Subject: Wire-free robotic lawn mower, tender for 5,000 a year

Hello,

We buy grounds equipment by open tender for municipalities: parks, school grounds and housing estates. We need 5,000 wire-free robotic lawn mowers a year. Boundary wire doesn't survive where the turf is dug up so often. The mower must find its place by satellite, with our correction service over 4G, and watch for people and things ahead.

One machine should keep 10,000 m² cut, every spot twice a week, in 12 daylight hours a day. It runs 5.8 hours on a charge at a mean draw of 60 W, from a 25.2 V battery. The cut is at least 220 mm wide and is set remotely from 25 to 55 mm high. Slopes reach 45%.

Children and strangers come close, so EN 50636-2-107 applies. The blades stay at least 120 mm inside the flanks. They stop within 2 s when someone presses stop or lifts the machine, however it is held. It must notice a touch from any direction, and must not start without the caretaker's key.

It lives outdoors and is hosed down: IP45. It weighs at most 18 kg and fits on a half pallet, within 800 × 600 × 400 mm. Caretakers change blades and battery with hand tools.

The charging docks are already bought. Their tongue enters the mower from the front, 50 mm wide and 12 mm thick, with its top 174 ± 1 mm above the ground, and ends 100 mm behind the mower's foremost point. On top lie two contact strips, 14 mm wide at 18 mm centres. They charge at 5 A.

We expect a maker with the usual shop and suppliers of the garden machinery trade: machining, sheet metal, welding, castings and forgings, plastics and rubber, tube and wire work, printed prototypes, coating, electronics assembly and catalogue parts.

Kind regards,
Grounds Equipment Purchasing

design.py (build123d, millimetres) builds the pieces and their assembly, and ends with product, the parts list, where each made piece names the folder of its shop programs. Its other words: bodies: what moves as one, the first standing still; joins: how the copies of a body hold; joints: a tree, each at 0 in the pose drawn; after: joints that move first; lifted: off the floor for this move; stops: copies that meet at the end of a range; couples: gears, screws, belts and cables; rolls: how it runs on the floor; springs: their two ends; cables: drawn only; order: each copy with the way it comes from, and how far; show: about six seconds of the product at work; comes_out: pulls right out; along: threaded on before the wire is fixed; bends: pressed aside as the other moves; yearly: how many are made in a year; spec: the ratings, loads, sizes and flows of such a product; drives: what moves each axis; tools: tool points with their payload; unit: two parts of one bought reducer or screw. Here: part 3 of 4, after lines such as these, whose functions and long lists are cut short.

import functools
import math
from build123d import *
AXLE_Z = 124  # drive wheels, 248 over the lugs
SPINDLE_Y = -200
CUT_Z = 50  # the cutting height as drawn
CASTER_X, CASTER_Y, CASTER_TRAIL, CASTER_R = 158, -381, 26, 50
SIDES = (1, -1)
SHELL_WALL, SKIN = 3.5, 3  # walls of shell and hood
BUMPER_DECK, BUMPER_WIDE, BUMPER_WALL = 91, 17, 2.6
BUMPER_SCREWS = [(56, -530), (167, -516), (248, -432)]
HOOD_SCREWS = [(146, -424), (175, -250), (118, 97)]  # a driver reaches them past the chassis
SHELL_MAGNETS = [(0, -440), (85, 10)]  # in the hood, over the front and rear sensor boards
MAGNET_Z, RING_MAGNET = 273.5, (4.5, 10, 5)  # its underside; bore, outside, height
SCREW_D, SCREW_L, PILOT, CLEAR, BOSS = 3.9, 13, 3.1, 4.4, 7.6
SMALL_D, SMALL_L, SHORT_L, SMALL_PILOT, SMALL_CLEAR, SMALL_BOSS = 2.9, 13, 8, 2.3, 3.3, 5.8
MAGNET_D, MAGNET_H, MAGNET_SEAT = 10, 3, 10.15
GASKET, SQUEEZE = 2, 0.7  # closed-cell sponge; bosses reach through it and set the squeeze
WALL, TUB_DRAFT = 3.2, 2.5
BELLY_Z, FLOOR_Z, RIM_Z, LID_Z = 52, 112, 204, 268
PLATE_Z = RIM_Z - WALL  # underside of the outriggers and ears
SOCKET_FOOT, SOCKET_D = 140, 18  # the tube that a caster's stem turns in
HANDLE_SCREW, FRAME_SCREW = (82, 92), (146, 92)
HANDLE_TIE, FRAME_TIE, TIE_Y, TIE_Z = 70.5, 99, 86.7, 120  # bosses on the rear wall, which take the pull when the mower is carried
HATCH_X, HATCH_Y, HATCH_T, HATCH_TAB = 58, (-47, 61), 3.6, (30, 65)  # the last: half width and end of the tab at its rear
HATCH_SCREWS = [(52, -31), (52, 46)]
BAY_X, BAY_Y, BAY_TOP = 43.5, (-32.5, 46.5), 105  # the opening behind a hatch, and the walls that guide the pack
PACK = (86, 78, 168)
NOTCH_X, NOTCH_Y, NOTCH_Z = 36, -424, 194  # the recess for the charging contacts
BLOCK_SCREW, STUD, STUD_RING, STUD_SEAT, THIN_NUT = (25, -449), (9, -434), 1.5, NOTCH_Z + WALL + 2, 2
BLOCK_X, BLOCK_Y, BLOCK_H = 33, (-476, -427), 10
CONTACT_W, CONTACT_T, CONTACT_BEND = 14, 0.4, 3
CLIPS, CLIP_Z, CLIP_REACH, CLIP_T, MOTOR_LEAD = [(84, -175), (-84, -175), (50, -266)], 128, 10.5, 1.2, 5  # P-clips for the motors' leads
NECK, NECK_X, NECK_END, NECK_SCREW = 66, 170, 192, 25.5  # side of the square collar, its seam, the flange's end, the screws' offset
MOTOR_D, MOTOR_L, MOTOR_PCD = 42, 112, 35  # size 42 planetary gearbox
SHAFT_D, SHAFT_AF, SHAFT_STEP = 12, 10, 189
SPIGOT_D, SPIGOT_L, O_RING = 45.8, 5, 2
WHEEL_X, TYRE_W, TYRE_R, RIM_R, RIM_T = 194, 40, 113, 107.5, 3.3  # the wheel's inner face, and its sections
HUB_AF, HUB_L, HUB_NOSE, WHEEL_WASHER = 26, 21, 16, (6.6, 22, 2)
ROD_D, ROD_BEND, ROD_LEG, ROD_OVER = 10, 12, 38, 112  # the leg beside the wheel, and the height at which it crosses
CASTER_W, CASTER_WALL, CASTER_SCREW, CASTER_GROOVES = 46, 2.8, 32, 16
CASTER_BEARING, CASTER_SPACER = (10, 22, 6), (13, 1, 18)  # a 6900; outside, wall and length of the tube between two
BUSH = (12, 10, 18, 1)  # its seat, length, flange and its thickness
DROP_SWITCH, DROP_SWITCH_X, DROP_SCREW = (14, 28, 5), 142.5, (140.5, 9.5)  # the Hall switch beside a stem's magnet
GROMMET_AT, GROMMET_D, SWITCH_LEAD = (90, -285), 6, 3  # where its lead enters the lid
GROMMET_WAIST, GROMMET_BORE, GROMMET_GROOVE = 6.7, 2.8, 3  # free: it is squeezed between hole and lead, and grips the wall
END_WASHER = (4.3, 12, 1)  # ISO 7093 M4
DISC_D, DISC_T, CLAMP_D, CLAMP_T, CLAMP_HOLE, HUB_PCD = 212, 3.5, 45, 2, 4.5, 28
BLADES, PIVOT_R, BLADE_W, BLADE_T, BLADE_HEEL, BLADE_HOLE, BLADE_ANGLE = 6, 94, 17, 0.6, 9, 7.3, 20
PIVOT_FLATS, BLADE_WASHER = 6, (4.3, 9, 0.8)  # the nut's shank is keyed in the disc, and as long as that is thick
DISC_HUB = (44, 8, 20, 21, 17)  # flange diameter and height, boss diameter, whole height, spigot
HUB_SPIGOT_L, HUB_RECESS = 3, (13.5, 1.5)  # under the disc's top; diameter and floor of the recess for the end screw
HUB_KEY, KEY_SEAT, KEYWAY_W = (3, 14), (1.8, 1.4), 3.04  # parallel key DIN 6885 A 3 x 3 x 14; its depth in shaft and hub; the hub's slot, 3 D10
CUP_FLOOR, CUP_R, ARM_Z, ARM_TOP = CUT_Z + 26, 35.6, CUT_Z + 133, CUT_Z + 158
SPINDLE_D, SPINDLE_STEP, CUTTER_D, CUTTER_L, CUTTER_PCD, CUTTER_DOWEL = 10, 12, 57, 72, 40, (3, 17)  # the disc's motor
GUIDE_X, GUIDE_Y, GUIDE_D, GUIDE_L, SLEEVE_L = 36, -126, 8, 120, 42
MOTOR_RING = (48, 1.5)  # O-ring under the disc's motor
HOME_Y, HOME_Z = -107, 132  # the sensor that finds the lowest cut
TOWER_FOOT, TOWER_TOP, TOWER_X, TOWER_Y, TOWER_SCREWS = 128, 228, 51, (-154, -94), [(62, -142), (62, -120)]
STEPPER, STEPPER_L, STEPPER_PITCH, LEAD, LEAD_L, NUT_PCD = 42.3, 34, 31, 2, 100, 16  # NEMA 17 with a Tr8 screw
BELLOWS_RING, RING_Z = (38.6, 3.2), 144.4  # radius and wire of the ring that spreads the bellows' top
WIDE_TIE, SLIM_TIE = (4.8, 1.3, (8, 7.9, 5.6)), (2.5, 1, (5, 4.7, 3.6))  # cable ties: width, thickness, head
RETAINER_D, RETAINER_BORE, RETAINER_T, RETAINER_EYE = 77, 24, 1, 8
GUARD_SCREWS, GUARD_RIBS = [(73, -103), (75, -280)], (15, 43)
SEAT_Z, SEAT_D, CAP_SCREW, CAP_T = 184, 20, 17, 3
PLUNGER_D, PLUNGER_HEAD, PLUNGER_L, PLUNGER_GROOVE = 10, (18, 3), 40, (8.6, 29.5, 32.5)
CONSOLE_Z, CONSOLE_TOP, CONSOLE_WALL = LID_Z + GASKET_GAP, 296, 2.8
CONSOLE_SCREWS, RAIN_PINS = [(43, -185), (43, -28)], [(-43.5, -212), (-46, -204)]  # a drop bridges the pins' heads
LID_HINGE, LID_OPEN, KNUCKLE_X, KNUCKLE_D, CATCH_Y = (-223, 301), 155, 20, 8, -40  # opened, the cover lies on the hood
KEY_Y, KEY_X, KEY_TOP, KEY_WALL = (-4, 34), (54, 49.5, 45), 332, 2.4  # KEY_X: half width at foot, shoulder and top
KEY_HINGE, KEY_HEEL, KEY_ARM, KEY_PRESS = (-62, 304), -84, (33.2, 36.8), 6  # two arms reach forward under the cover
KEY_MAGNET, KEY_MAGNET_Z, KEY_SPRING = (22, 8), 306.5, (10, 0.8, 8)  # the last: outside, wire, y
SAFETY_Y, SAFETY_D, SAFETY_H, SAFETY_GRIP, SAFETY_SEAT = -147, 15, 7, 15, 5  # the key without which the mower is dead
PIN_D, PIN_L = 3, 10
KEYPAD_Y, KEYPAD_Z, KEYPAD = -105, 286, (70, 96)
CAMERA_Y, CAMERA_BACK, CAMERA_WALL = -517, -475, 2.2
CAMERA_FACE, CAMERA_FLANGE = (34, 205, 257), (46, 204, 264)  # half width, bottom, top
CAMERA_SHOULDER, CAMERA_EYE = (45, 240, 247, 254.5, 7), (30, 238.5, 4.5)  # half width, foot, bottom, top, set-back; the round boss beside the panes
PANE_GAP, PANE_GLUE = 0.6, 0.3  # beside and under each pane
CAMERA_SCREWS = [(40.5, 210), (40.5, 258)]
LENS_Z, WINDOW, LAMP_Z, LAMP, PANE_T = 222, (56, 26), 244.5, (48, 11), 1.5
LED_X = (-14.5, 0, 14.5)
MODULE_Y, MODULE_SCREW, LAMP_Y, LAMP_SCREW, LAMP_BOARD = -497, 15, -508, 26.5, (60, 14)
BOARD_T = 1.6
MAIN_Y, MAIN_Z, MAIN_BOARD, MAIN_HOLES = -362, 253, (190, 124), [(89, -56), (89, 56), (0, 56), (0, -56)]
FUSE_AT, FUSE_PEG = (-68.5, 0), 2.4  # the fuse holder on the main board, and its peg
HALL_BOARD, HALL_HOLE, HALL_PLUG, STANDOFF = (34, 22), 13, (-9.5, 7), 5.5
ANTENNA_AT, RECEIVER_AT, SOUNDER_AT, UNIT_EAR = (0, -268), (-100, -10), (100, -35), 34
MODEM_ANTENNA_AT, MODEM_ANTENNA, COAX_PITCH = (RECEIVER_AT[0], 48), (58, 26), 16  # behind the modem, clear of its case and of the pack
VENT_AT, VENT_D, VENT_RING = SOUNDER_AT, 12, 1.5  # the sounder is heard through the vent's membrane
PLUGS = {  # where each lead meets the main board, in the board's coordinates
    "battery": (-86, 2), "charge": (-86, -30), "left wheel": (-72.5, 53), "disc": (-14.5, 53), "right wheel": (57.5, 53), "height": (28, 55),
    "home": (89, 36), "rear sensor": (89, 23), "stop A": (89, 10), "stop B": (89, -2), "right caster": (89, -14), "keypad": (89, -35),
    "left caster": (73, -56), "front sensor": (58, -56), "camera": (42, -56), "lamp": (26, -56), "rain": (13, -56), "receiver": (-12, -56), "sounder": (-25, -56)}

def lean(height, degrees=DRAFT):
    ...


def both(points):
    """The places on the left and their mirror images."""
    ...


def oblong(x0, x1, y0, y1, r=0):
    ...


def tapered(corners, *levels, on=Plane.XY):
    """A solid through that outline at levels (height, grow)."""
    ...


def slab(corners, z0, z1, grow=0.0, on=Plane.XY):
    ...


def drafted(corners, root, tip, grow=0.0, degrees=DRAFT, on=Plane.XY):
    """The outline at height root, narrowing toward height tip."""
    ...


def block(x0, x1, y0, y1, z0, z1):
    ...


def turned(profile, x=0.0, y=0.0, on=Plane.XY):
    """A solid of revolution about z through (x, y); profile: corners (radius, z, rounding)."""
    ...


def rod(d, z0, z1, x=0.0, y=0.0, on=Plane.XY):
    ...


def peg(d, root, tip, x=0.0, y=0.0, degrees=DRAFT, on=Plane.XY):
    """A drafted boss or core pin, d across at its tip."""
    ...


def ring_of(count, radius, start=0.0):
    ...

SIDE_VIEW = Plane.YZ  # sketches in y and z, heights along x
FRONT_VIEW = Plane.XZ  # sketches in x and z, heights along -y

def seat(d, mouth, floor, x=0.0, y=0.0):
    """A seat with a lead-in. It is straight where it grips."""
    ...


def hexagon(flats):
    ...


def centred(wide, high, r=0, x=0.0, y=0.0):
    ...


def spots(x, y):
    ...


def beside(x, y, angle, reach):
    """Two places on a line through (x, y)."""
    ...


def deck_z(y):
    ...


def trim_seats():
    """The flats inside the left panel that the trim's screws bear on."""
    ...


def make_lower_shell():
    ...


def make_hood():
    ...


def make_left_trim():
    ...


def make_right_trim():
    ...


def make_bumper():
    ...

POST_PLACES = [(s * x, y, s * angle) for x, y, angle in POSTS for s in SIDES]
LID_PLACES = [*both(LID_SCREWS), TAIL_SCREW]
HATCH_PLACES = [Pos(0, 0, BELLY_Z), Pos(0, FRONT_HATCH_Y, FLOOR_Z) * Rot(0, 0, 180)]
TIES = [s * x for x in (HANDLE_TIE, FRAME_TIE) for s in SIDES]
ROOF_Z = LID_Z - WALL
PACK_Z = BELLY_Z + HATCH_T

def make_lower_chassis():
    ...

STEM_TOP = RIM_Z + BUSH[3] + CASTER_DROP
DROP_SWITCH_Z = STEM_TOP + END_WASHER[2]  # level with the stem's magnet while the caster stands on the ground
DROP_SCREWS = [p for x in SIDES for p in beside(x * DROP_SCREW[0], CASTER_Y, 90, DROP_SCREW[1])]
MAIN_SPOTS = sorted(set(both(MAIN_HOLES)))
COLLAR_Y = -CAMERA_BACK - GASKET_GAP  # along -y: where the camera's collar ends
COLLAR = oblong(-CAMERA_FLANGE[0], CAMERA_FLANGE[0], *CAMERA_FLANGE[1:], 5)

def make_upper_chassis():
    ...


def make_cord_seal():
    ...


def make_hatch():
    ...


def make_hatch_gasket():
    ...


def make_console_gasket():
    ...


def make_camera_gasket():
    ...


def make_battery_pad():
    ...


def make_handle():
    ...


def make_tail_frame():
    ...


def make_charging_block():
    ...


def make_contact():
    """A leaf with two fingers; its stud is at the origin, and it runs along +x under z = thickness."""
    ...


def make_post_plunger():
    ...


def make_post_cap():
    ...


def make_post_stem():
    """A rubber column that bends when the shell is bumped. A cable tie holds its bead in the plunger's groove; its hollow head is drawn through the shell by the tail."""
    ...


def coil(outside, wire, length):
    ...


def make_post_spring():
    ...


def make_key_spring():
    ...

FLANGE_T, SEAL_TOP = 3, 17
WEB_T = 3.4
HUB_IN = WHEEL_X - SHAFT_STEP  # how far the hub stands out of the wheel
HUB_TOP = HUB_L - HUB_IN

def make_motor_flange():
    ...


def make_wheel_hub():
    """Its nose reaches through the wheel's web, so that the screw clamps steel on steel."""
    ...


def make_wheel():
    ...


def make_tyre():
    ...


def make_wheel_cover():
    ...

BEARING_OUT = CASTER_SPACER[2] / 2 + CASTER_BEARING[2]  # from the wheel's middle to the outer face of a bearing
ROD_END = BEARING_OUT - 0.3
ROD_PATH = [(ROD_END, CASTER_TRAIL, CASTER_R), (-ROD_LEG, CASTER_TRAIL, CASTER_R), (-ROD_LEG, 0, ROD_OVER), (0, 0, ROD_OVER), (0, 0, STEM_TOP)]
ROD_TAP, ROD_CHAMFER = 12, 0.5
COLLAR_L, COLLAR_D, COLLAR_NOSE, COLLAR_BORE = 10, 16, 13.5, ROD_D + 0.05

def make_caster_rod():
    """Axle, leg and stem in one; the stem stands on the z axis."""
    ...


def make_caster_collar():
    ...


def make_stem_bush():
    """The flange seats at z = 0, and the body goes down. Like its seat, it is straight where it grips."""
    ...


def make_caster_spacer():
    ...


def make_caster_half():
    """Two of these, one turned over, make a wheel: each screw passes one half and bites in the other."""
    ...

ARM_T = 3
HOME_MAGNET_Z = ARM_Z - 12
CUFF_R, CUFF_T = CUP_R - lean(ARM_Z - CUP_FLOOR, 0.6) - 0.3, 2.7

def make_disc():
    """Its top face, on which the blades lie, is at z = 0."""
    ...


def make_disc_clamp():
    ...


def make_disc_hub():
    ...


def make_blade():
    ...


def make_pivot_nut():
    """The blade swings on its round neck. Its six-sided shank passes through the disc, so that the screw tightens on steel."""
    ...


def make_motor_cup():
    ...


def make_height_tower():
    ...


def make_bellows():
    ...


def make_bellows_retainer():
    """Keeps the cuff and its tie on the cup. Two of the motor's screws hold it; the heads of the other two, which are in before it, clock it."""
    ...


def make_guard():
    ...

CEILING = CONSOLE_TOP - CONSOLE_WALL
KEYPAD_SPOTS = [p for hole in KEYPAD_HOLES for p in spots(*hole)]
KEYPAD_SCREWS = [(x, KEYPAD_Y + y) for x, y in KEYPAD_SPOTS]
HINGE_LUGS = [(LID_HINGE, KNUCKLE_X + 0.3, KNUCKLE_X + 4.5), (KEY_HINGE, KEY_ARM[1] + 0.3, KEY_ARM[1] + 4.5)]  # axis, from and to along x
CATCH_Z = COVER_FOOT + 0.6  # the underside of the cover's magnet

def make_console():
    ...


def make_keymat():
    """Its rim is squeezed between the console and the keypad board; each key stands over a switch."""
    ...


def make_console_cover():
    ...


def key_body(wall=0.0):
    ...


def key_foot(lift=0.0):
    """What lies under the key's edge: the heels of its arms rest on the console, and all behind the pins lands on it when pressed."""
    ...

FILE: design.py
def key_arm():
    """The left arm, from the key's front wall past its pin to the heel."""
    (y, z), low = KEY_HINGE, CONSOLE_TOP - 1
    side = slab([(KEY_HEEL, low), (KEY_Y[0] + 4, low), (KEY_Y[0] + 4, z + 10), (y - 2, z + 5, 8), (KEY_HEEL + 0.1, z - 3, 2)], KEY_ARM[0] - 1, KEY_ARM[1] + 1, on=SIDE_VIEW)
    return side & drafted(oblong(*KEY_ARM, KEY_HEEL - 5, KEY_Y[0] + 9), low, z + 12, degrees=0.6)


@functools.cache
def make_stop_key():
    """Its pins lie far ahead of it, so that every point of its top goes down, however it is struck."""
    inside = [peg(13.6, KEY_TOP, KEY_MAGNET_Z, x, y, 0.6) for x, y in both([KEY_MAGNET])] + [peg(4.4, KEY_TOP, KEY_TOP - KEY_WALL - 4, 0, KEY_SPRING[2])]
    with BuildPart() as key:
        add([key_body(), key_arm(), key_arm().mirror(Plane.YZ)])
        add([key_body(KEY_WALL).cut(*inside), key_foot()], mode=Mode.SUBTRACT)
        add([seat(MAGNET_SEAT, KEY_MAGNET_Z, KEY_MAGNET_Z + MAGNET_H, x, y) + peg(8.4, KEY_MAGNET_Z, KEY_TOP - KEY_WALL, x, y, 0.6) for x, y in both([KEY_MAGNET])], mode=Mode.SUBTRACT)
        add([rod(PIN_D + 0.2, s * (KEY_ARM[0] - 1), s * (KEY_ARM[1] + 1), *KEY_HINGE, SIDE_VIEW) for s in SIDES], mode=Mode.SUBTRACT)
    return key.part


def make_safety_key():
    """Its magnet closes a reed switch on the keypad board. The shut cover keeps it in its seat."""
    with BuildPart() as key:
        add([peg(SAFETY_D - 2 * lean(SAFETY_H), 0, SAFETY_H), drafted(centred(SAFETY_D - 2, 2.4, 1), SAFETY_H - 1, SAFETY_GRIP)])
        add(seat(MAGNET_SEAT, 0, MAGNET_H + 0.2) + peg(8.4, 0, SAFETY_H - 2.2), mode=Mode.SUBTRACT)
    return key.part


# ---------------------------------------------------------------- camera (sketches in the front view; heights along -y)
def make_camera_housing():
    front, back, (half, low, high) = -CAMERA_Y, -CAMERA_BACK, CAMERA_FACE
    face, window, lamp = oblong(-half, half, low, high, 6), centred(*WINDOW, 4, 0, LENS_Z), centred(*LAMP, 2, 0, LAMP_Z)
    rebate, throat = front - PANE_T - PANE_GLUE, front - 6
    wide, foot, under_side, top, set_back = CAMERA_SHOULDER
    shoulders = [[(s * (half - 2), foot), (s * wide, under_side, 2), (s * wide, top, 2), (s * (half - 2), top)] for s in SIDES]
    bosses = [peg(6.4, front, -MODULE_Y, s * MODULE_SCREW, LENS_Z, 3, FRONT_VIEW) for s in SIDES] + [peg(6.4, front, -LAMP_Y, s * LAMP_SCREW, LAMP_Z, 3, FRONT_VIEW) for s in SIDES]
    room = tapered(face, (back - 1, 1 - CAMERA_WALL), (front - 3.2, -CAMERA_WALL - 0.1), on=FRONT_VIEW).cut(tapered(window, (front, 0.2), (throat - 2, -2.6), on=FRONT_VIEW), *bosses)
    with BuildPart() as housing:
        add(tapered(face, (back, 0.95), (front, 0), on=FRONT_VIEW))
        chamfer(housing.faces().sort_by(Axis.Y)[0].edges(), 1.2)
        add([drafted(edge, back + 1, front - set_back, degrees=1, on=FRONT_VIEW) for edge in shoulders] + [peg(CAMERA_EYE[2], front - 1, front + 0.6, *CAMERA_EYE[:2], 3, FRONT_VIEW)])
        add([drafted(COLLAR, back, back + 3, degrees=2, on=FRONT_VIEW), *(peg(SMALL_BOSS - 0.2, back, COLLAR_Y, x, z, 2, FRONT_VIEW) for x, z in both(CAMERA_SCREWS))])
        add(room, mode=Mode.SUBTRACT)
        add([drafted([(s * (half - 4), foot + 2), (s * (wide - 2.4), under_side + 1.4, 1), (s * (wide - 2.4), top - 2.4, 1), (s * (half - 4), top - 2.4)], back - 1, front - set_back - 2.4, on=FRONT_VIEW)
             for s in SIDES], mode=Mode.SUBTRACT)
        add([drafted(pane, front + 1, rebate, PANE_GAP, 3, FRONT_VIEW) for pane in (window, lamp)], mode=Mode.SUBTRACT)
        add([tapered(window, (front, -1.6), (throat, -4.4), on=FRONT_VIEW), peg(15, throat + 1, throat - 3, 0, LENS_Z, 3, FRONT_VIEW), drafted(lamp, front, front - 4, -1.6, 3, FRONT_VIEW)], mode=Mode.SUBTRACT)
        add([peg(SMALL_CLEAR, back + 4, back - 2, x, z, 2, FRONT_VIEW) for x, z in both(CAMERA_SCREWS)], mode=Mode.SUBTRACT)
    return housing.part


CAMERA_TAPS = [(s * x, y, z) for x, y, z in ((MODULE_SCREW, MODULE_Y, LENS_Z), (LAMP_SCREW, LAMP_Y, LAMP_Z)) for s in SIDES]
CAMERA_TAP = 5.3


def make_camera_body():
    with BuildPart() as body:
        add(make_camera_housing())
        add([rod(3, -y, CAMERA_TAP - y, x, z, FRONT_VIEW) for x, y, z in CAMERA_TAPS], mode=Mode.SUBTRACT)  # M3
    return body.part


def make_lamp_lens():
    with BuildPart() as lens:
        add(drafted(centred(*LAMP, 2), 0, PANE_T, degrees=2))
        add([tapered(centred(12.5, 6.5, 2, x, 0), (PANE_T, 0), (PANE_T + 0.6, -0.8)) for x in LED_X])  # a boss over each LED
    return lens.part


# ---------------------------------------------------------------- boards, bare
BOARD_HOLE = 3.2
BOARDS = {  # size, and screw holes
    "main": (MAIN_BOARD, MAIN_SPOTS), "keypad": (KEYPAD, KEYPAD_SPOTS),
    "hall": (HALL_BOARD, both([(HALL_HOLE, 0)])), "sensor": (HALL_BOARD, both([(HALL_HOLE, 0)])), "lamp": (LAMP_BOARD, both([(LAMP_SCREW, 0)]))}


def bare_board(kind):
    size, holes = BOARDS[kind]
    with BuildPart() as board:
        with BuildSketch():
            RectangleRounded(*size, 2)
            with Locations(*holes):
                Circle(BOARD_HOLE / 2, mode=Mode.SUBTRACT)
        extrude(amount=BOARD_T)
    return board.part


def make_main_board():
    return bare_board("main") - rod(FUSE_PEG, 0, BOARD_T, *FUSE_AT)


def make_keypad_board():
    return bare_board("keypad")


def make_hall_board():
    return bare_board("hall")


def make_sensor_board():
    return bare_board("sensor")


def make_lamp_board():
    return bare_board("lamp")


# ---------------------------------------------------------------- bought parts
def make_screw(d, length, head, high, point=False):
    """Pan, button or cap head with a six-sided recess."""
    tip = [(0.1 * d, -length), (d / 2, 0.8 * d - length)] if point else [(0.39 * d, -length), (d / 2, 0.12 * d - length)]
    with BuildPart() as screw:
        add(turned([(0, -length), *tip, (d / 2, 0), (head / 2, 0), (head / 2, high, 0.1 * d if high >= d else 0.72 * high), (0, high)]))
        add(slab(hexagon(0.65 * d), 0.4 * high, high), mode=Mode.SUBTRACT)
    return screw.part


def make_tapping_screw(d, length):
    return make_screw(d, length, 1.9 * d, 0.83 * d, True)


def make_button_screw(d, length):
    return make_screw(d, length, {3: 5.7, 4: 7.6, 6: 10.5}[d], 0.55 * d)


def make_ring(bore, outside, width):
    return coil(outside, (outside - bore) / 2, width)


def make_pin(d, length):
    with BuildPart() as pin:
        Cylinder(d / 2, length, align=(Align.CENTER, Align.CENTER, Align.MIN))
        chamfer(pin.edges().filter_by(GeomType.CIRCLE), min(0.08 * d, 0.3))
    return pin.part


def make_drop_switch():
    """Potted, with a lead at -x; it senses at +x."""
    with BuildPart() as switch:
        add(slab(centred(*DROP_SWITCH[:2], 2), 0, DROP_SWITCH[2]))
        add([rod(BOARD_HOLE, 0, DROP_SWITCH[2], DROP_SCREW[0] - DROP_SWITCH_X, s * DROP_SCREW[1]) for s in SIDES], mode=Mode.SUBTRACT)
    return switch.part


def make_grommet():
    r, waist, bore, under = GROMMET_D / 2, GROMMET_WAIST / 2, GROMMET_BORE / 2, -GROMMET_GROOVE
    with BuildPart() as grommet:
        add(turned([(bore, under - 1.5), (r + 0.2, under - 1.5), (r + 0.8, under - 0.5), (r + 0.8, under), (waist, under), (waist, 0), (r + 2, 0), (r + 2, 1.5, 1), (bore, 1.5)]))
    return grommet.part


def make_nut(d, high, insert=0):
    flats = {3: 5.5, 4: 7}[d]
    with BuildPart() as nut:
        add([slab(hexagon(flats), 0, high), peg(flats - 0.8, 0, high + insert)])
        add(rod(d, 0, high + insert), mode=Mode.SUBTRACT)
    return nut.part


def make_ring_terminal(d, core):
    barrel = core + 1.8
    with BuildPart() as terminal:
        add([rod(2 * d, 0, 0.8), block(0, 9, -barrel / 2, barrel / 2, 0, 0.8), rod(barrel, 7, 14, 0, barrel / 2 + 0.1, SIDE_VIEW)])
        add([rod(d + 0.3, 0, 1), rod(core, 8, 14, 0, barrel / 2 + 0.1, SIDE_VIEW)], mode=Mode.SUBTRACT)
    return terminal.part


def make_cable_tie(bundle, wide, thick, head):
    """Drawn tight round z, its tail cut off."""
    long, across, high = head
    with BuildPart() as tie:
        add([rod(bundle + 2 * thick, -wide / 2, wide / 2), block(bundle / 2 + thick / 2, bundle / 2 + high, -long / 2, long / 2, -across / 2, across / 2)])
        add(rod(bundle, -across, across), mode=Mode.SUBTRACT)
    return tie.part


def make_p_clip():
    """The cable runs along y; the screw is at +x."""
    r = MOTOR_LEAD / 2 + CLIP_T
    with BuildPart() as clip:
        add([rod(2 * r, -5, 5, 0, r, FRONT_VIEW), slab([(0, -5), (CLIP_REACH + 5, -5, 4), (CLIP_REACH + 5, 5, 4), (0, 5)], 0, 2 * CLIP_T)])
        add([rod(MOTOR_LEAD, -5, 5, 0, r, FRONT_VIEW), rod(CLEAR, 0, 2 * CLIP_T, CLIP_REACH)], mode=Mode.SUBTRACT)
    return clip.part


def make_snap_ring():
    radius, wire = BELLOWS_RING
    with BuildPart() as ring:
        with BuildSketch(Plane.XZ):
            with Locations((radius, 0)):
                Circle(wire / 2)
        revolve(axis=Axis.Z, revolution_arc=354)
    return ring.part


def make_o_ring(bore, cord):
    with BuildPart() as ring:
        Torus((bore + cord) / 2, cord / 2)
    return ring.part


def make_shaft_seal():
    with BuildPart() as seal:
        add(turned([(10.65, 0), (11.1, 0.7), (11.1, 6.3), (10.65, 7), (9.7, 7), (9.6, 2), (8.1, 2), (7.8, 3), (8.4, 5.6), (8.1, 6.6), (7.6, 6.6), (6, 5), (7.4, 2), (7.5, 0)]))
    return seal.part


SOCKET_ALONG = 13  # from the motor's rear end


def make_gearmotor():
    """Gearbox, adapter flange and brushless motor; the face is at z = 0."""
    r = MOTOR_D / 2
    with BuildPart() as motor:
        add(turned([(0, 0), (r - 0.5, 0), (r, -0.5), (r, -50), (r - 1, -50), (r - 1, -58), (r, -58), (r, 8 - MOTOR_L), (r - 2, 7 - MOTOR_L), (r - 2, -MOTOR_L), (0, -MOTOR_L)]))
        add([rod(SHAFT_D + 0.1, -12, 0), *(rod(4, -8, 0, x, y) for x, y in ring_of(4, MOTOR_PCD / 2)), block(-r, 5 - r, -7, 7, SOCKET_ALONG - MOTOR_L - 4, SOCKET_ALONG - MOTOR_L + 4)], mode=Mode.SUBTRACT)  # the last: its socket
    return motor.part


SHAFT_END = SHAFT_STEP - NECK_X + HUB_L + WEB_T - 0.5


def make_gearmotor_shaft():
    with BuildPart() as shaft:
        add(turned([(0, -11.9), (SHAFT_D / 2, -11.9), (SHAFT_D / 2, SHAFT_STEP - NECK_X - 1), (SHAFT_D / 2 - 0.2, SHAFT_STEP - NECK_X), (0, SHAFT_STEP - NECK_X)]))  # with a lead-in for the seal's lip
        add(slab(hexagon(SHAFT_AF), 0, SHAFT_END))
        add(rod(6, SHAFT_END - 14, SHAFT_END), mode=Mode.SUBTRACT)
    return shaft.part


def make_disc_motor():
    r = CUTTER_D / 2
    with BuildPart() as motor:
        add(turned([(0, -2), (11, -2), (11, 0), (r - 1, 0), (r, 1), (r, CUTTER_L - 8), (r - 3, CUTTER_L - 4), (12, CUTTER_L - 4), (11, CUTTER_L), (0, CUTTER_L)]))
        add([rod(SPINDLE_STEP + 0.1, -2, 20), rod(CUTTER_DOWEL[0], 0, 4, -CUTTER_DOWEL[1]), *(rod(4, 0, 7, x, y) for x, y in ring_of(4, CUTTER_PCD / 2, 45))], mode=Mode.SUBTRACT)
    return motor.part


HUB_SHOULDER = CUT_Z + DISC_HUB[3] - CUP_FLOOR - 3  # along the motor's shaft, from its face
SPINDLE_END = HUB_SHOULDER - DISC_HUB[3] + HUB_RECESS[1] + 0.5
KEY_PLACE = Plane((SPINDLE_D / 2 - KEY_SEAT[0], 0, (HUB_SHOULDER + SPINDLE_END) / 2), x_dir=(0, 0, 1), z_dir=(1, 0, 0)).location


def make_hub_key():
    with BuildPart() as key:
        with BuildSketch():
            SlotOverall(HUB_KEY[1], HUB_KEY[0])
        extrude(amount=HUB_KEY[0])
    return key.part


def make_disc_motor_shaft():
    """The hub is keyed on it, and drawn against its shoulder by an M4 screw in its end."""
    r, step = SPINDLE_D / 2 - 0.01, SPINDLE_STEP / 2
    seat_of_key = KEY_PLACE * make_hub_key()
    with BuildPart() as shaft:
        add(turned([(0, SPINDLE_END), (r - 0.5, SPINDLE_END), (r, SPINDLE_END + 0.5), (r, HUB_SHOULDER), (step, HUB_SHOULDER), (step, 19.9), (0, 19.9)]))
        add([seat_of_key, rod(4, SPINDLE_END, SPINDLE_END + 11)], mode=Mode.SUBTRACT)
    return shaft.part


NUT_Z = TOWER_TOP - ARM_Z - ARM_T  # along the screw: the face of the nut's flange


def make_height_motor():
    with BuildPart() as motor:
        with Locations((0, 0, -STEPPER_L / 2)):
            Box(STEPPER, STEPPER, STEPPER_L)
        chamfer(motor.edges().filter_by(Axis.Z), 4.5)
        add(rod(22, 0, 2))
        add([rod(8.2, -7, 2), *(rod(3, -4.5, 0, x, y) for x, y in spots(STEPPER_PITCH / 2, STEPPER_PITCH / 2)), block(-8, 8, 15, 25, 3 - STEPPER_L, 8 - STEPPER_L)], mode=Mode.SUBTRACT)
    return motor.part


def make_lead_screw():
    with BuildPart() as screw:
        add(turned([(0, -6.8), (4, -6.8), (4, LEAD_L - 0.8), (3.2, LEAD_L), (0, LEAD_L)]))
    return screw.part


def make_lead_nut():
    with BuildPart() as nut:
        add([rod(10.2, NUT_Z - 13.5, NUT_Z + 1.5), rod(22, NUT_Z - 3.5, NUT_Z)])
        add([rod(8.1, 0, LEAD_L), *(rod(3, 0, LEAD_L, x, y) for x, y in ring_of(4, NUT_PCD / 2))], mode=Mode.SUBTRACT)
    return nut.part


def make_battery():
    with BuildPart() as pack:
        add(slab(centred(*PACK[:2], 6), 0, PACK[2]))
        add(block(12, 32, 3 - PACK[1] / 2, 11 - PACK[1] / 2, PACK[2] - 12, PACK[2]), mode=Mode.SUBTRACT)  # socket for the lead
    return pack.part


def eared(body):
    """A module that hangs under the lid by two ears."""
    with BuildPart() as unit:
        add([body, slab(centred(2 * UNIT_EAR + 10, 10, 4), 0, BOARD_T)])
        add([rod(BOARD_HOLE, 0, BOARD_T, s * UNIT_EAR) for s in SIDES], mode=Mode.SUBTRACT)
    return unit.part


def make_antenna():
    return eared(slab(centred(56, 56, 8), 0, 4) + slab(centred(44, 44, 4), 0.5 - STANDOFF, 0))


def make_receiver():
    return eared(slab(centred(56, 44, 2), 0, 11))


def make_modem_antenna():
    return eared(slab(centred(*MODEM_ANTENNA, 2), 0, BOARD_T))


def make_sounder():
    return eared(rod(42, 0, 14)) - rod(6, 0, 4)


def make_vent():
    r = VENT_D / 2
    with BuildPart() as vent:
        add(turned([(r - 1.2, -7), (r - 0.4, -7), (r + 0.6, -WALL - 0.6), (r + 0.6, -WALL), (r, -WALL), (r, 0.75 * VENT_RING), (r + 2, 0.75 * VENT_RING), (r + 2, 0), (r + 3, 0), (r + 3, 3.5, 1), (0, 3.5), (0, 2.5), (r - 1.2, 2.5)]))
        add([block(-10, 10, -0.8, 0.8, -7, -0.3), block(-0.8, 0.8, -10, 10, -7, -0.3)], mode=Mode.SUBTRACT)
    return vent.part


def make_camera_module():
    with BuildPart() as module:
        add([slab(centred(38, 24, 2), -BOARD_T, 0), rod(14, 0, 16), slab(centred(22, 22, 1), -12, -BOARD_T)])
        add([rod(9, 15, 16), *(rod(BOARD_HOLE, -BOARD_T, 0, s * MODULE_SCREW) for s in SIDES)], mode=Mode.SUBTRACT)
    return module.part


def make_window():
    with BuildPart() as glass:
        add(slab(centred(*WINDOW, 4), 0, PANE_T))
    return glass.part

# ---------------------------------------------------------------- where things stand
def up(x, y, z, turn=0):
    return Pos(x, y, z) * Rot(0, 0, turn)


def down(x, y, z, turn=0):
    return up(x, y, z, turn) * Rot(0, 180, 0)


def outward(s, x, y, z):
    """z points out of that side of the mower."""
    return Plane((s * x, y, z), x_dir=(0, 1, 0), z_dir=(s, 0, 0)).location


def forward(x, y, z):
    return Plane((x, y, z), x_dir=(1, 0, 0), z_dir=(0, -1, 0)).location


NECKS = [outward(s, NECK_X, 0, AXLE_Z) for s in SIDES]
WHEELS = [outward(s, WHEEL_X, 0, AXLE_Z) for s in SIDES]
STEMS = [Pos(s * CASTER_X, CASTER_Y, 0) for s in SIDES]
CASTERS = [stem * outward(1, 0, CASTER_TRAIL, CASTER_R) * Rot(0, 0, 240) for stem in STEMS]
CASTER_HALVES = [wheel * side for wheel in CASTERS for side in (Pos(), Rot(0, 180, 0))]
DISC = up(0, SPINDLE_Y, CUT_Z, -90)
PIVOTS = [DISC * Rot(0, 0, 360 * k / BLADES) * Pos(PIVOT_R, 0, 0) for k in range(BLADES)]
CUTTER = up(0, SPINDLE_Y, CUP_FLOOR + 3, -90)
LIFTER = down(0, GUIDE_Y, TOWER_TOP)
MAIN = down(0, MAIN_Y, MAIN_Z)
HALLS = [up(0, HOME_Y, HOME_Z), *(down(x, y, CEILING - STANDOFF, 90) for x, y in both([KEY_MAGNET]))]
SENSORS = [down(x, y, ROOF_Z - STANDOFF) for x, y in SHELL_MAGNETS]
DROP_SWITCHES = [up(s * DROP_SWITCH_X, CASTER_Y, DROP_SWITCH_Z, 90 - 90 * s) for s in SIDES]
UNITS = [down(*at, ROOF_Z - STANDOFF) for at in (ANTENNA_AT, RECEIVER_AT, SOUNDER_AT, MODEM_ANTENNA_AT)]
CONTACT_Z = NOTCH_Z - BLOCK_H - CONTACT_T
PANE_Y = CAMERA_Y + PANE_T + PANE_GLUE
LUG_Z, RAIN_LUG_Z = STUD_SEAT + 3.2, CEILING - 0.8  # where the ring terminals lie: over a nut, and under the console's top
CLIP_PLACES = [up(x, y, CLIP_Z, 0 if x > 0 else 180) for x, y in CLIPS]

if __name__ == "__main__":
    screw, small, short = make_tapping_screw(SCREW_D, SCREW_L), make_tapping_screw(SMALL_D, SMALL_L), make_tapping_screw(SMALL_D, SHORT_L)
    m3, m4, m6, motor_screw = make_button_screw(3, 6), make_button_screw(4, 8), make_button_screw(6, 12), make_button_screw(4, 10)
    disc_screw, wheel_screw, stud, nut, terminal = make_button_screw(4, 12), make_button_screw(6, 16), make_button_screw(4, 25), make_nut(4, 3.2), make_ring_terminal(4, 2.6)
    washer, wide_washer, end_washer, blade_washer = make_ring(6.4, 12, 1.6), make_ring(*WHEEL_WASHER), make_ring(*END_WASHER), make_ring(*BLADE_WASHER)
    caster_inner, caster_outer, axle_inner, axle_outer = make_ring(ROD_D, 13.8, CASTER_BEARING[2]), make_ring(14.4, *CASTER_BEARING[1:]), make_ring(12, 14.9, 5), make_ring(15.4, 21, 5)
    bush, ring_magnet, pin, drop_switch, grommet, sensor = make_stem_bush(), make_ring(*RING_MAGNET), make_pin(PIN_D, PIN_L), make_drop_switch(), make_grommet(), make_sensor_board()
    magnet, guide, o_ring, seal = make_pin(MAGNET_D, MAGNET_H), make_pin(GUIDE_D, GUIDE_L), make_o_ring(46, O_RING), make_shaft_seal()
    gearmotor, shaft, flange, hub = make_gearmotor(), make_gearmotor_shaft(), make_motor_flange(), make_wheel_hub()
    caster_rod, collar, hatch, hatch_gasket, contact, hall = make_caster_rod(), make_caster_collar(), make_hatch(), make_hatch_gasket(), make_contact(), make_hall_board()
    plunger, post_spring, cap, post_stem, blade, pivot_nut = make_post_plunger(), make_post_spring(), make_post_cap(), make_post_stem(), make_blade(), make_pivot_nut()
    assembly = Compound(children=[
        Pos() * make_lower_chassis(),  # Lower chassis-1
        Pos() * make_upper_chassis(),  # Upper chassis-1
        Pos() * make_cord_seal(),  # Cord seal-1
        *[up(x, y, RIM_Z + WALL) * screw for x, y in LID_PLACES],  # Lid screw
        Pos(0, sum(BAY_Y) / 2, PACK_Z) * make_battery(),  # Battery-1

        Pos(0, sum(BAY_Y) / 2, PACK_Z + PACK[2]) * make_battery_pad(),  # Battery pad-1
        *[place * hatch for place in HATCH_PLACES],  # Hatch
        *[place * Pos(0, 0, HATCH_T - SQUEEZE / 2) * hatch_gasket for place in HATCH_PLACES],  # Hatch gasket
        *[place * down(x, y, 1.6) * screw for place in HATCH_PLACES for x, y in both(HATCH_SCREWS)],  # Hatch screw
        Pos() * make_handle(),  # Handle-1
        Pos() * make_tail_frame(),  # Tail frame-1
        *[down(x, y, PLATE_Z - 3) * screw for x, y in both([HANDLE_SCREW, FRAME_SCREW])],  # Tail screw
        *[forward(x, TIE_Y + 3, TIE_Z) * Rot(0, 180, 0) * screw for x in TIES],  # Tie screw
        Pos() * make_charging_block(),  # Charging block-1
        *[down(x, y, NOTCH_Z - 3) * screw for x, y in both([BLOCK_SCREW])],  # Block screw
        *[up(x, y, NOTCH_Z + 0.65 * STUD_RING) * make_o_ring(4, STUD_RING) for x, y in both([STUD])],  # Stud O-ring
        *[up(x, y, CONTACT_Z, -90) * contact for x, y in both([STUD])],  # Charging contact
        *[down(x, y, CONTACT_Z) * stud for x, y in both([STUD])],  # Contact stud
        *[up(x, y, CONTACT_Z + CONTACT_T) * make_nut(4, THIN_NUT) for x, y in both([STUD])],  # Contact nut
        *[up(x, y, STUD_SEAT) * nut for x, y in both([STUD])],  # Stud nut
        *[up(x, y, LUG_Z, 90) * terminal for x, y in both([STUD])],  # Ring terminal
        *[up(x, y, LUG_Z + 0.8) * make_nut(4, 3.2, 1.8) for x, y in both([STUD])],  # Terminal nut
        *[place * make_p_clip() for place in CLIP_PLACES],  # Cable clip
        *[place * Pos(CLIP_REACH, 0, 2 * CLIP_T) * screw for place in CLIP_PLACES],  # Clip screw
        *[place * gearmotor for place in NECKS],  # Gearmotor
        *[place * shaft for place in NECKS],  # Gearmotor shaft
        *[place * flange for place in NECKS],  # Motor flange
        *[place * Pos(x, y, FLANGE_T) * m4 for place in NECKS for x, y in ring_of(4, MOTOR_PCD / 2)],  # Gearmotor screw
        *[place * Pos(x, y, FLANGE_T) * screw for place in NECKS for x, y in spots(NECK_SCREW, NECK_SCREW)],  # Flange screw
        *[place * Pos(0, 0, FLANGE_T) * axle_outer for place in NECKS],  # Axle bearing outer
        *[place * Pos(0, 0, FLANGE_T) * axle_inner for place in NECKS],  # Axle bearing inner
        *[place * down(0, 0, FLANGE_T + 13) * seal for place in NECKS],  # Shaft seal
        *[place * Pos(0, 0, -0.4 * O_RING) * o_ring for place in NECKS],  # Flange O-ring
        *[place * make_wheel() for place in WHEELS],  # Wheel
        *[place * make_tyre() for place in WHEELS],  # Tyre
        *[place * Pos(0, 0, -HUB_IN) * hub for place in WHEELS],  # Wheel hub
        *[place * Pos(0, 0, HUB_TOP + WEB_T) * wide_washer for place in WHEELS],  # Wheel washer
        *[place * Pos(0, 0, HUB_TOP + WEB_T + WHEEL_WASHER[2]) * wheel_screw for place in WHEELS],  # Wheel screw
        *[place * make_wheel_cover() for place in WHEELS],  # Wheel cover
        *[stem * caster_rod for stem in STEMS],  # Caster rod
        *[place * collar for stem, wheel in zip(STEMS, CASTERS) for place in (stem * Pos(0, 0, SOCKET_FOOT - BUSH[3] - COLLAR_L), wheel * Pos(0, 0, -BEARING_OUT - COLLAR_L))],  # Caster collar
        *[stem * end * bush for stem in STEMS for end in (down(0, 0, SOCKET_FOOT), up(0, 0, RIM_Z))],  # Stem bush
        *[stem * Pos(0, 0, STEM_TOP) * end_washer for stem in STEMS],  # Stem washer
        *[stem * Pos(0, 0, DROP_SWITCH_Z) * ring_magnet for stem in STEMS],  # Stem magnet
        *[stem * Pos(0, 0, DROP_SWITCH_Z + RING_MAGNET[2]) * make_button_screw(4, 16) for stem in STEMS],  # Stem screw
        *[place * drop_switch for place in DROP_SWITCHES],  # Drop switch
        *[up(x, y, DROP_SWITCH_Z + DROP_SWITCH[2]) * small for x, y in DROP_SCREWS],  # Drop switch screw
        *[up(x, y, LID_Z) * grommet for x, y in both([GROMMET_AT])],  # Grommet
        *[place * make_caster_half() for place in CASTER_HALVES],  # Caster half
        *[place * Pos(CASTER_SCREW, 0, 3) * screw for place in CASTER_HALVES],  # Caster screw
        *[place * Pos(0, 0, CASTER_SPACER[2] / 2) * caster_outer for place in CASTER_HALVES],  # Caster bearing outer
        *[place * Pos(0, 0, CASTER_SPACER[2] / 2) * caster_inner for place in CASTER_HALVES],  # Caster bearing inner
        *[place * Pos(0, 0, -CASTER_SPACER[2] / 2) * make_caster_spacer() for place in CASTERS],  # Caster spacer
        *[place * Pos(0, 0, BEARING_OUT) * washer for place in CASTERS],  # Axle end washer
        *[place * Pos(0, 0, BEARING_OUT + 1.6) * m6 for place in CASTERS],  # Axle screw
        *[up(s * GUIDE_X, GUIDE_Y, FLOOR_Z + WALL) * guide for s in SIDES],  # Guide rod
        Pos() * make_height_tower(),  # Height tower-1
        *[up(x, y, TOWER_FOOT + 3) * screw for x, y in both(TOWER_SCREWS)],  # Tower screw
        LIFTER * make_height_motor(),  # Height motor-1
        LIFTER * make_lead_screw(),  # Lead screw-1
        LIFTER * make_lead_nut(),  # Lead nut-1
        *[LIFTER * Pos(x, y, 3) * m3 for x, y in spots(STEPPER_PITCH / 2, STEPPER_PITCH / 2)],  # Height motor screw
        *[down(x, GUIDE_Y + y, ARM_Z) * m3 for x, y in ring_of(2, NUT_PCD / 2)],  # Lead nut screw
        Pos() * make_motor_cup(),  # Motor cup-1
        up(0, HOME_Y, HOME_MAGNET_Z) * magnet,  # Home magnet-1
        Pos(0, SPINDLE_Y, 0) * make_bellows(),  # Bellows-1
        up(0, SPINDLE_Y, RING_Z) * make_snap_ring(),  # Bellows ring-1
        up(0, SPINDLE_Y, CUP_FLOOR + 4, 90) * make_cable_tie(2 * (CUFF_R + CUFF_T - 0.3), *WIDE_TIE),  # Bellows tie-1
        CUTTER * Pos(0, 0, -0.4 * MOTOR_RING[1]) * make_o_ring(*MOTOR_RING),  # Motor O-ring-1
        CUTTER * make_disc_motor(),  # Disc motor-1
        CUTTER * make_disc_motor_shaft(),  # Disc motor shaft-1
        up(0, SPINDLE_Y, CUP_FLOOR - RETAINER_T) * make_bellows_retainer(),  # Bellows retainer-1
        *[CUTTER * down(x, y, -3 - RETAINER_T) * motor_screw for x, y in ring_of(2, CUTTER_PCD / 2, 135)],  # Disc motor screw
        *[CUTTER * down(x, y, -3) * m4 for x, y in ring_of(2, CUTTER_PCD / 2, 45)],  # Cup screw
        DISC * make_disc_hub(),  # Disc hub-1
        CUTTER * KEY_PLACE * make_hub_key(),  # Hub key-1
        DISC * down(0, 0, HUB_RECESS[1]) * end_washer,  # Hub washer-1
        DISC * down(0, 0, HUB_RECESS[1] - END_WASHER[2]) * motor_screw,  # Hub screw-1
        DISC * make_disc(),  # Disc-1
        DISC * Pos(0, 0, -DISC_T - CLAMP_T) * make_disc_clamp(),  # Disc clamp-1
        *[DISC * down(x, y, -DISC_T - CLAMP_T) * disc_screw for x, y in ring_of(3, HUB_PCD / 2)],  # Disc screw
        *[place * Pos(0, 0, 0.1) * blade for place in PIVOTS],  # Blade
        *[place * pivot_nut for place in PIVOTS],  # Pivot nut
        *[place * down(0, 0, -DISC_T) * blade_washer for place in PIVOTS],  # Blade washer
        *[place * down(0, 0, -DISC_T - BLADE_WASHER[2]) * m4 for place in PIVOTS],  # Blade screw
        Pos() * make_guard(),  # Guard-1
        *[down(x, y, FLOOR_Z - 3) * screw for x, y in both(GUARD_SCREWS)],  # Guard screw
        MAIN * make_main_board(),  # Main board-1
        *[MAIN * Pos(x, y, BOARD_T) * short for x, y in MAIN_SPOTS],  # Main board screw
        *[place * hall for place in HALLS],  # Hall board
        *[place * Pos(s * HALL_HOLE, 0, BOARD_T) * short for place in HALLS for s in SIDES],  # Hall board screw
        *[place * sensor for place in SENSORS],  # Sensor board
        *[place * Pos(s * HALL_HOLE, 0, BOARD_T) * short for place in SENSORS for s in SIDES],  # Sensor board screw
        UNITS[0] * make_antenna(),  # Satellite antenna-1
        UNITS[1] * make_receiver(),  # Receiver and modem-1
        UNITS[2] * make_sounder(),  # Sounder-1
        UNITS[3] * make_modem_antenna(),  # Modem antenna-1
        *[place * Pos(s * UNIT_EAR, 0, BOARD_T) * short for place in UNITS for s in SIDES],  # Module screw
        up(*VENT_AT, LID_Z) * make_vent(),  # Vent-1
        up(*VENT_AT, LID_Z + 0.375 * VENT_RING) * make_o_ring(VENT_D, VENT_RING),  # Vent O-ring-1
        Pos() * make_console(),  # Console-1
        Pos(0, 0, LID_Z - SQUEEZE / 2) * make_console_gasket(),  # Console gasket-1
        *[down(x, y, ROOF_Z) * screw for x, y in both(CONSOLE_SCREWS)],  # Console screw
        Pos() * make_keymat(),  # Keymat-1
        Pos(0, KEYPAD_Y, KEYPAD_Z - BOARD_T) * make_keypad_board(),  # Keypad board-1
        *[down(x, y, KEYPAD_Z - BOARD_T) * short for x, y in KEYPAD_SCREWS],  # Keypad screw
        *[up(x, y, CONSOLE_TOP) * make_button_screw(3, 8) for x, y in RAIN_PINS],  # Rain electrode
        *[down(x, y, CEILING, 180) * make_ring_terminal(3, 1.2) for x, y in RAIN_PINS],  # Rain terminal
        *[down(x, y, RAIN_LUG_Z) * make_nut(3, 2.4) for x, y in RAIN_PINS],  # Rain nut
        *[up(0, CATCH_Y, z) * magnet for z in (CONSOLE_TOP - MAGNET_H, CATCH_Z)],  # Catch magnet
        Pos() * make_console_cover(),  # Console cover-1
        Pos() * make_stop_key(),  # Stop key-1
        up(0, KEY_SPRING[2], CONSOLE_TOP) * make_key_spring(),  # Key spring-1
        *[up(x, y, KEY_MAGNET_Z) * magnet for x, y in both([KEY_MAGNET])],  # Key magnet
        *[outward(s, HINGE_LUGS[0][2] - PIN_L, *LID_HINGE) * pin for s in SIDES],  # Cover pin
        *[outward(s, HINGE_LUGS[1][2] - PIN_L, *KEY_HINGE) * pin for s in SIDES],  # Key pin
        up(0, SAFETY_Y, CONSOLE_TOP) * make_safety_key(),  # Safety key-1
        up(0, SAFETY_Y, CONSOLE_TOP + 0.2) * magnet,  # Safety magnet-1
        Pos() * make_camera_body(),  # Camera housing-1
        forward(0, CAMERA_BACK + GASKET - SQUEEZE / 2, 0) * make_camera_gasket(),  # Camera gasket-1
        *[forward(x, CAMERA_BACK - 3, z) * small for x, z in both(CAMERA_SCREWS)],  # Camera screw
        forward(0, PANE_Y - PANE_GLUE / 2, LENS_Z) * make_window(),  # Camera window-1
        forward(0, PANE_Y - PANE_GLUE / 2, LAMP_Z) * make_lamp_lens(),  # Lamp lens-1
        forward(0, MODULE_Y, LENS_Z) * make_camera_module(),  # Camera module-1
        forward(0, LAMP_Y + BOARD_T, LAMP_Z) * make_lamp_board(),  # Lamp board-1
        *[forward(x, y + BOARD_T, z) * Rot(0, 180, 0) * m3 for x, y, z in CAMERA_TAPS],  # Camera board screw
        *[up(x, y, SEAT_Z) * plunger for x, y, _ in POST_PLACES],  # Post plunger
        *[up(x, y, SEAT_Z + PLUNGER_HEAD[1]) * post_spring for x, y, _ in POST_PLACES],  # Post spring
        *[up(x, y, RIM_Z, turn) * cap for x, y, turn in POST_PLACES],  # Post cap
        *[up(x, y, RIM_Z + CAP_T) * screw for post in POST_PLACES for x, y in beside(*post, CAP_SCREW)],  # Cap screw
        *[up(x, y, 0) * post_stem for x, y, _ in POST_PLACES],  # Post stem
        *[up(x, y, SEAT_Z + sum(PLUNGER_GROOVE[1:]) / 2, 0 if x > 0 else 180) * make_cable_tie(PLUNGER_D + 4.6, *SLIM_TIE) for x, y, _ in POST_PLACES],  # Post tie
        Pos() * make_lower_shell(),  # Lower shell-1
        Pos() * make_hood(),  # Hood-1
        *[down(x, y, deck_z(y) - SHELL_WALL - 0.5) * screw for x, y in both(HOOD_SCREWS)],  # Hood screw
        *[up(x, y, MAGNET_Z) * ring_magnet for x, y in SHELL_MAGNETS],  # Shell magnet
        *[down(x, y, MAGNET_Z) * screw for x, y in SHELL_MAGNETS],  # Magnet screw
        Pos() * make_left_trim(),  # Left trim-1
        Pos() * make_right_trim(),  # Right trim-1
        *[outward(s, x, y, z) * Rot(0, 180, 0) * small for s in SIDES for x, y, z in trim_seats()],  # Trim screw
        Pos() * make_bumper(),  # Bumper-1
        *[down(x, y, BUMPER_DECK - 3) * screw for x, y in both(BUMPER_SCREWS)],  # Bumper screw
    ])


def copies(name, *numbers):
    return [f"{name}-{n}" for n in numbers]


def first(name, count, after=0):
    return copies(name, *range(after + 1, after + count + 1))


def made(name, material, finish, **words):
    return {name: {"folder": name.lower().replace(" ", "_"), "material": material, "finish": finish, **words}}


def bought(what, *names, **words):
    return {name: {"bought": what, **words} for name in names}


def stainless(what, *names, **words):
    return bought(what, *names, material="stainless steel 304", finish="stainless steel", **words)


def tapped(d, pitch, places, mouth, end):
    return [{"male": False, "d": d, "pitch": pitch, "from": [x, y, mouth], "to": [x, y, end]} for x, y in places]


def put(names, way=None, travel=30, **words):
    return {"put": [names] if isinstance(names, str) else names, **({"from": list(way), "travel": travel} if way else {}), **words}


def group(name, *steps):
    return {"group": name, "steps": list(steps)}


def hinge(name, on, at, axis, moves=None, **words):
    return {"name": name, "type": "hinge", "on": on, "moves": moves or name, "at": list(at), "axis": list(axis), **words}


def lead(d, plug, *points, finish="black rubber"):
    """A cable from a plug of the main board through points (x, y, z) of the chassis, or (body, x, y, z)."""
    mouth = (MAIN * Pos(*PLUGS[plug], BOARD_T)).position
    return wire(d, tuple(mouth), (mouth.X, mouth.Y, mouth.Z - 14), *points, finish=finish)


def hall_plug(board):
    """The last two points of the lead to a Hall or sensor board."""
    return [tuple((board * Pos(*HALL_PLUG, BOARD_T + z)).position) for z in (11, 0)]


def clipped(k):
    """Two points where a lead runs through a P-clip."""
    return [(CLIPS[k][0], CLIPS[k][1] + y, CLIP_Z + CLIP_T + MOTOR_LEAD / 2) for y in (-7, 7)]


def wire(d, *points, finish="black rubber"):
    bodies, at = [p[0] if len(p) == 4 else "chassis" for p in points], [Vector(p[-3:]) for p in points]
    ways = [(at[min(k + 1, len(at) - 1)] - p).normalized() + (p - at[max(k - 1, 0)]).normalized() if 0 < k < len(at) - 1 else at[k + 1] - p if k == 0 else p - at[k - 1] for k, p in enumerate(at)]
    return {"d": d, "finish": finish, "through": [[body, list(p), list(way.normalized())] for body, p, way in zip(bodies, at, ways)]}


UP, DOWN, AHEAD, BEHIND = (0, 0, 1), (0, 0, -1), (0, -1, 0), (0, 1, 0)
HANDS = [(1, "left", 1), (2, "right", -1)]
GREY, DARK, BLACK = "#4f5056 plastic", "#3b3b41 plastic", "#1b1a1f plastic"
GEARMOTOR = "brushless gear motor 42 mm, 24 V 40 W, 100:1, 45 rpm, 6 N m, with Hall sensors"
DISC_MOTOR = "brushless motor 57 mm, 24 V 100 W, 2400 rpm, 0.4 N m, with Hall sensors and sealed ball bearings"
HEIGHT_MOTOR = "NEMA 17 stepper motor 24 V 1 A with a Tr8 x 2 lead screw and flanged nut"
LOCKED, SEALED = "with locking patch", "sealed under the head"
TOP_SPEED = 34000 / 60 / AXLE_Z * 180 / math.pi  # 34 m/min, in degrees a second

product = {
    "name": "Wire-free robotic lawn mower",
    "yearly": 5000,
    "pieces": {
        **made("Lower shell", "PP", GREY), **made("Hood", "PP", "#47484e plastic"), **made("Bumper", "PP", BLACK),
        **made("Left trim", "ASA", "#f7b512 plastic"), **made("Right trim", "ASA", "#f7b512 plastic"),
        **made("Lower chassis", "PP-GF30", DARK), **made("Upper chassis", "PP-GF30", BLACK), **made("Hatch", "PP-GF30", DARK),
        **made("Handle", "PP-GF30", DARK), **made("Tail frame", "PP", BLACK), **made("Guard", "PP", DARK),
        **made("Hatch gasket", "foam", "black foam"), **made("Console gasket", "foam", "black foam"),  # the gaskets are closed-cell EPDM sponge
        **made("Camera gasket", "foam", "black foam"), **made("Battery pad", "foam", "black foam"),
        **made("Charging block", "PA6-GF30", BLACK), **made("Charging contact", "phosphor bronze", "nickel", flexible=True),  # drawn slack: the dock's tongue bends it
        **made("Motor flange", "PA6-GF30", DARK), **made("Wheel", "PP", BLACK), **made("Tyre", "TPE", "#232227 rubber"),
        **made("Wheel hub", "sintered stainless steel", "stainless steel"), **made("Wheel cover", "PP", "#2a292f plastic"),
        **made("Caster rod", "stainless steel 304", "stainless steel", threads=[
            {"male": False, "d": 6, "pitch": 1, "from": list(ROD_PATH[0]), "to": [ROD_END - ROD_TAP, CASTER_TRAIL, CASTER_R]}, *tapped(4, 0.7, [(0, 0)], STEM_TOP, STEM_TOP - ROD_TAP)]),
        **made("Caster collar", "stainless steel 304", "stainless steel"), **made("Caster spacer", "aluminium 6063-T6", "aluminium"), **made("Caster half", "PP", BLACK),
        **made("Stem bush", "acetal (POM)", "dark grey plastic"),
        **made("Height tower", "PA6-GF30", BLACK), **made("Motor cup", "PA6-GF30", BLACK), **made("Bellows", "rubber EPDM", "black rubber"),
        **made("Bellows retainer", "stainless steel 304", "stainless steel"),
        **made("Disc hub", "aluminium 6061-T6", "aluminium"), **made("Disc", "PA6-GF30", "#4a494e plastic"), **made("Disc clamp", "steel DC01", "black paint"),
        **made("Blade", "spring steel", "steel"), **made("Pivot nut", "cold-heading steel C10C", "zinc steel"),
        **made("Console", "ASA", BLACK), **made("Keymat", "silicone", "frosted clear rubber"), **made("Console cover", "PC", "#5a5b62 plastic"),
        **made("Stop key", "ASA", "#ee2233 plastic"), **made("Key spring", "stainless steel 304", "stainless steel"), **made("Safety key", "ASA", "#ee2233 plastic"),
        **made("Camera housing", "aluminium A380", "black paint"), **made("Lamp lens", "PC", "white plastic"),
        **made("Post plunger", "stainless steel 304", "stainless steel"), **made("Post spring", "stainless steel 304", "stainless steel"),
        **made("Post cap", "acetal (POM)", BLACK), **made("Post stem", "rubber EPDM", "black rubber"),
        **made("Main board", "FR4", "green"), **made("Keypad board", "FR4", "green"), **made("Hall board", "FR4", "green"), **made("Sensor board", "FR4", "green"), **made("Lamp board", "FR4", "white"),
        **stainless(f"TAPPING {SCREW_D}x{SCREW_L}", "Lid screw", "Hatch screw", "Tail screw", "Tie screw", "Block screw", "Clip screw", "Flange screw", "Caster screw", "Tower screw", "Guard screw",
                 "Console screw", "Cap screw", "Hood screw", "Magnet screw", "Bumper screw"),
        **stainless(f"TAPPING {SMALL_D}x{SMALL_L}", "Trim screw", "Drop switch screw"), **stainless(f"TAPPING {SMALL_D}x{SMALL_L} {SEALED}", "Camera screw"),
        **bought(f"TAPPING {SMALL_D}x{SHORT_L}", "Main board screw", "Hall board screw", "Sensor board screw", "Module screw", "Keypad screw"),
        **bought(f"ISO7380 M3x6 {LOCKED}", "Height motor screw", "Lead nut screw", "Camera board screw"), **stainless(f"ISO7380 M3x8 {SEALED}", "Rain electrode"),
        **stainless(f"ISO7380 M4x8 {LOCKED}, {SEALED}", "Gearmotor screw"), **stainless(f"ISO7380 M4x8 {LOCKED}", "Blade screw", "Cup screw"), **stainless(f"ISO7380 M4x10 {LOCKED}", "Disc motor screw", "Hub screw"),
        **stainless(f"ISO7380 M4x12 {LOCKED}", "Disc screw"), **stainless(f"ISO7380 M4x16 {LOCKED}", "Stem screw"), **stainless("ISO7380 M4x25 with thread sealant at mid-length", "Contact stud"),
        **stainless("ISO4035 M4", "Contact nut"), **bought("ISO4032 M4", "Stud nut"), **bought("ISO10511 M4", "Terminal nut"), **bought("ISO4032 M3", "Rain nut"),
        **stainless(f"ISO7380 M6x12 {LOCKED}", "Axle screw"), **stainless(f"ISO7380 M6x16 {LOCKED}", "Wheel screw"), **stainless("ISO7089 M6", "Axle end washer"), **stainless("ISO7089 M4", "Blade washer"),
        **stainless("large washer ISO7093 M4, 12 x 1", "Stem washer", "Hub washer", grams=0.8), **stainless("extra large washer ISO7094 M6, 22 x 2", "Wheel washer", grams=5.4),
        **stainless("parallel key DIN 6885 A 3 x 3 x 14", "Hub key", grams=0.9),
        **bought("potted Hall switch IP67, flange mount, 3.3 V, output high above 12 mT and low under 7 mT", "Drop switch", material="PBT", finish="black plastic", grams=4),
        **bought("EPDM sealing grommet IP67 for a 6 mm hole and a 3 mm lead, 3 mm panel", "Grommet", material="rubber EPDM", finish="black rubber", grams=0.3),
        **bought("BEARING 6801", "Axle bearing outer", "Axle bearing inner"),
        **bought("sealed ball bearing 6900-2RS, 10 x 22 x 6", "Caster bearing outer", material="steel", finish="steel", grams=6),
        **bought("sealed ball bearing 6900-2RS, 10 x 22 x 6", "Caster bearing inner", material="steel", finish="steel", grams=3),
        **bought(f"ISO2338 {GUIDE_D}x{GUIDE_L}", "Guide rod"), **bought(f"ORING 46x{O_RING}", "Flange O-ring"), **bought(f"ORING 4x{STUD_RING}", "Stud O-ring"),
        **bought("ORING {}x{}".format(*MOTOR_RING), "Motor O-ring"), **bought(f"ORING {VENT_D}x{VENT_RING}", "Vent O-ring"),
        **bought(f"grooved pin {PIN_D} x {PIN_L}, half-length taper grooves, stainless, ISO 8745", "Cover pin", "Key pin", material="stainless steel", finish="stainless steel", grams=0.55),
        **bought(f"MAGNET {MAGNET_D}x{MAGNET_H}", "Home magnet", "Key magnet", "Catch magnet", "Safety magnet"),
        **bought("neodymium ring magnet 10 x 4.5 x 5, epoxy coated", "Shell magnet", "Stem magnet", material="neodymium", finish="black paint", grams=2.4),
        **bought("round wire snap ring DIN 7993 B80, in a bore 80, wire 3.2", "Bellows ring", material="spring steel", finish="steel", grams=14.6),
        **bought("cable tie 4.8 x 300, nylon, 220 N", "Bellows tie", material="pa66", finish="black plastic", grams=2.06, flexible=True),
        **bought("cable tie 2.5 x 100, nylon, 80 N", "Post tie", material="pa66", finish="black plastic", grams=0.3, flexible=True),
        **bought("nylon P-clip 5 mm, 10 wide, M4, black", "Cable clip", material="pa6", finish="black plastic", grams=0.6, flexible=True),
        **bought("rotary shaft seal 12 x 22 x 7, type A, nbr", "Shaft seal", material="rubber", finish="black rubber", grams=4.1),
        **bought("EPDM sponge cord 4 mm, joined to a ring", "Cord seal", material="rubber EPDM", finish="black rubber", grams=14),
        **bought("crimp lug for 2.5 mm2 wire and an M4 stud", "Ring terminal", material="copper", finish="tin", grams=1),
        **bought("crimp lug for 0.5 mm2 wire and an M3 stud", "Rain terminal", material="copper", finish="tin", grams=0.6),
        **bought(GEARMOTOR, "Gearmotor", material="steel", finish="zinc steel", grams=830, threads=tapped(4, 0.7, ring_of(4, MOTOR_PCD / 2), 0, -8)),
        **bought(GEARMOTOR, "Gearmotor shaft", material="steel", finish="steel", grams=40, threads=tapped(6, 1, [(0, 0)], SHAFT_END, SHAFT_END - 14)),
        **bought(DISC_MOTOR, "Disc motor", material="steel", finish="zinc steel", grams=720, threads=tapped(4, 0.7, ring_of(4, CUTTER_PCD / 2, 45), 0, 7)),
        **bought(DISC_MOTOR, "Disc motor shaft", material="steel", finish="steel", grams=34, threads=tapped(4, 0.7, [(0, 0)], SPINDLE_END, SPINDLE_END + 11)),
        **bought(HEIGHT_MOTOR, "Height motor", material="laminated steel", finish="black paint", grams=214, threads=tapped(3, 0.5, spots(STEPPER_PITCH / 2, STEPPER_PITCH / 2), 0, -4.5)),

        **bought(HEIGHT_MOTOR, "Lead screw", material="stainless steel 304", finish="rolled steel", grams=35, threads=[{"male": True, "d": 8, "pitch": LEAD, "from": [0, 0, 3], "to": [0, 0, LEAD_L]}]),
        **bought(HEIGHT_MOTOR, "Lead nut", material="brass", finish="brass", grams=14, threads=tapped(8, LEAD, [(0, 0)], NUT_Z - 13.5, NUT_Z + 1.5) + tapped(3, 0.5, ring_of(4, NUT_PCD / 2), NUT_Z, NUT_Z - 3.5)),
        **bought("lithium-ion battery pack 25.2 V 14 Ah, 7s3p of 21700 cells, 25 A, with protection board, fuse and thermistor", "Battery", material="ABS", finish="blue plastic", grams=2000),
        **bought("four-band GNSS patch antenna on a ground plane, 3.3 V", "Satellite antenna", material="ceramic", finish="white plastic", grams=70),
        **bought("RTK receiver module with 4G modem and Bluetooth, 5 V 3 W", "Receiver and modem", material="aluminium", finish="aluminium", grams=45),
        **bought("4G and Bluetooth antenna on a printed board, with two coaxial leads", "Modem antenna", material="FR4", finish="black plastic", grams=6),
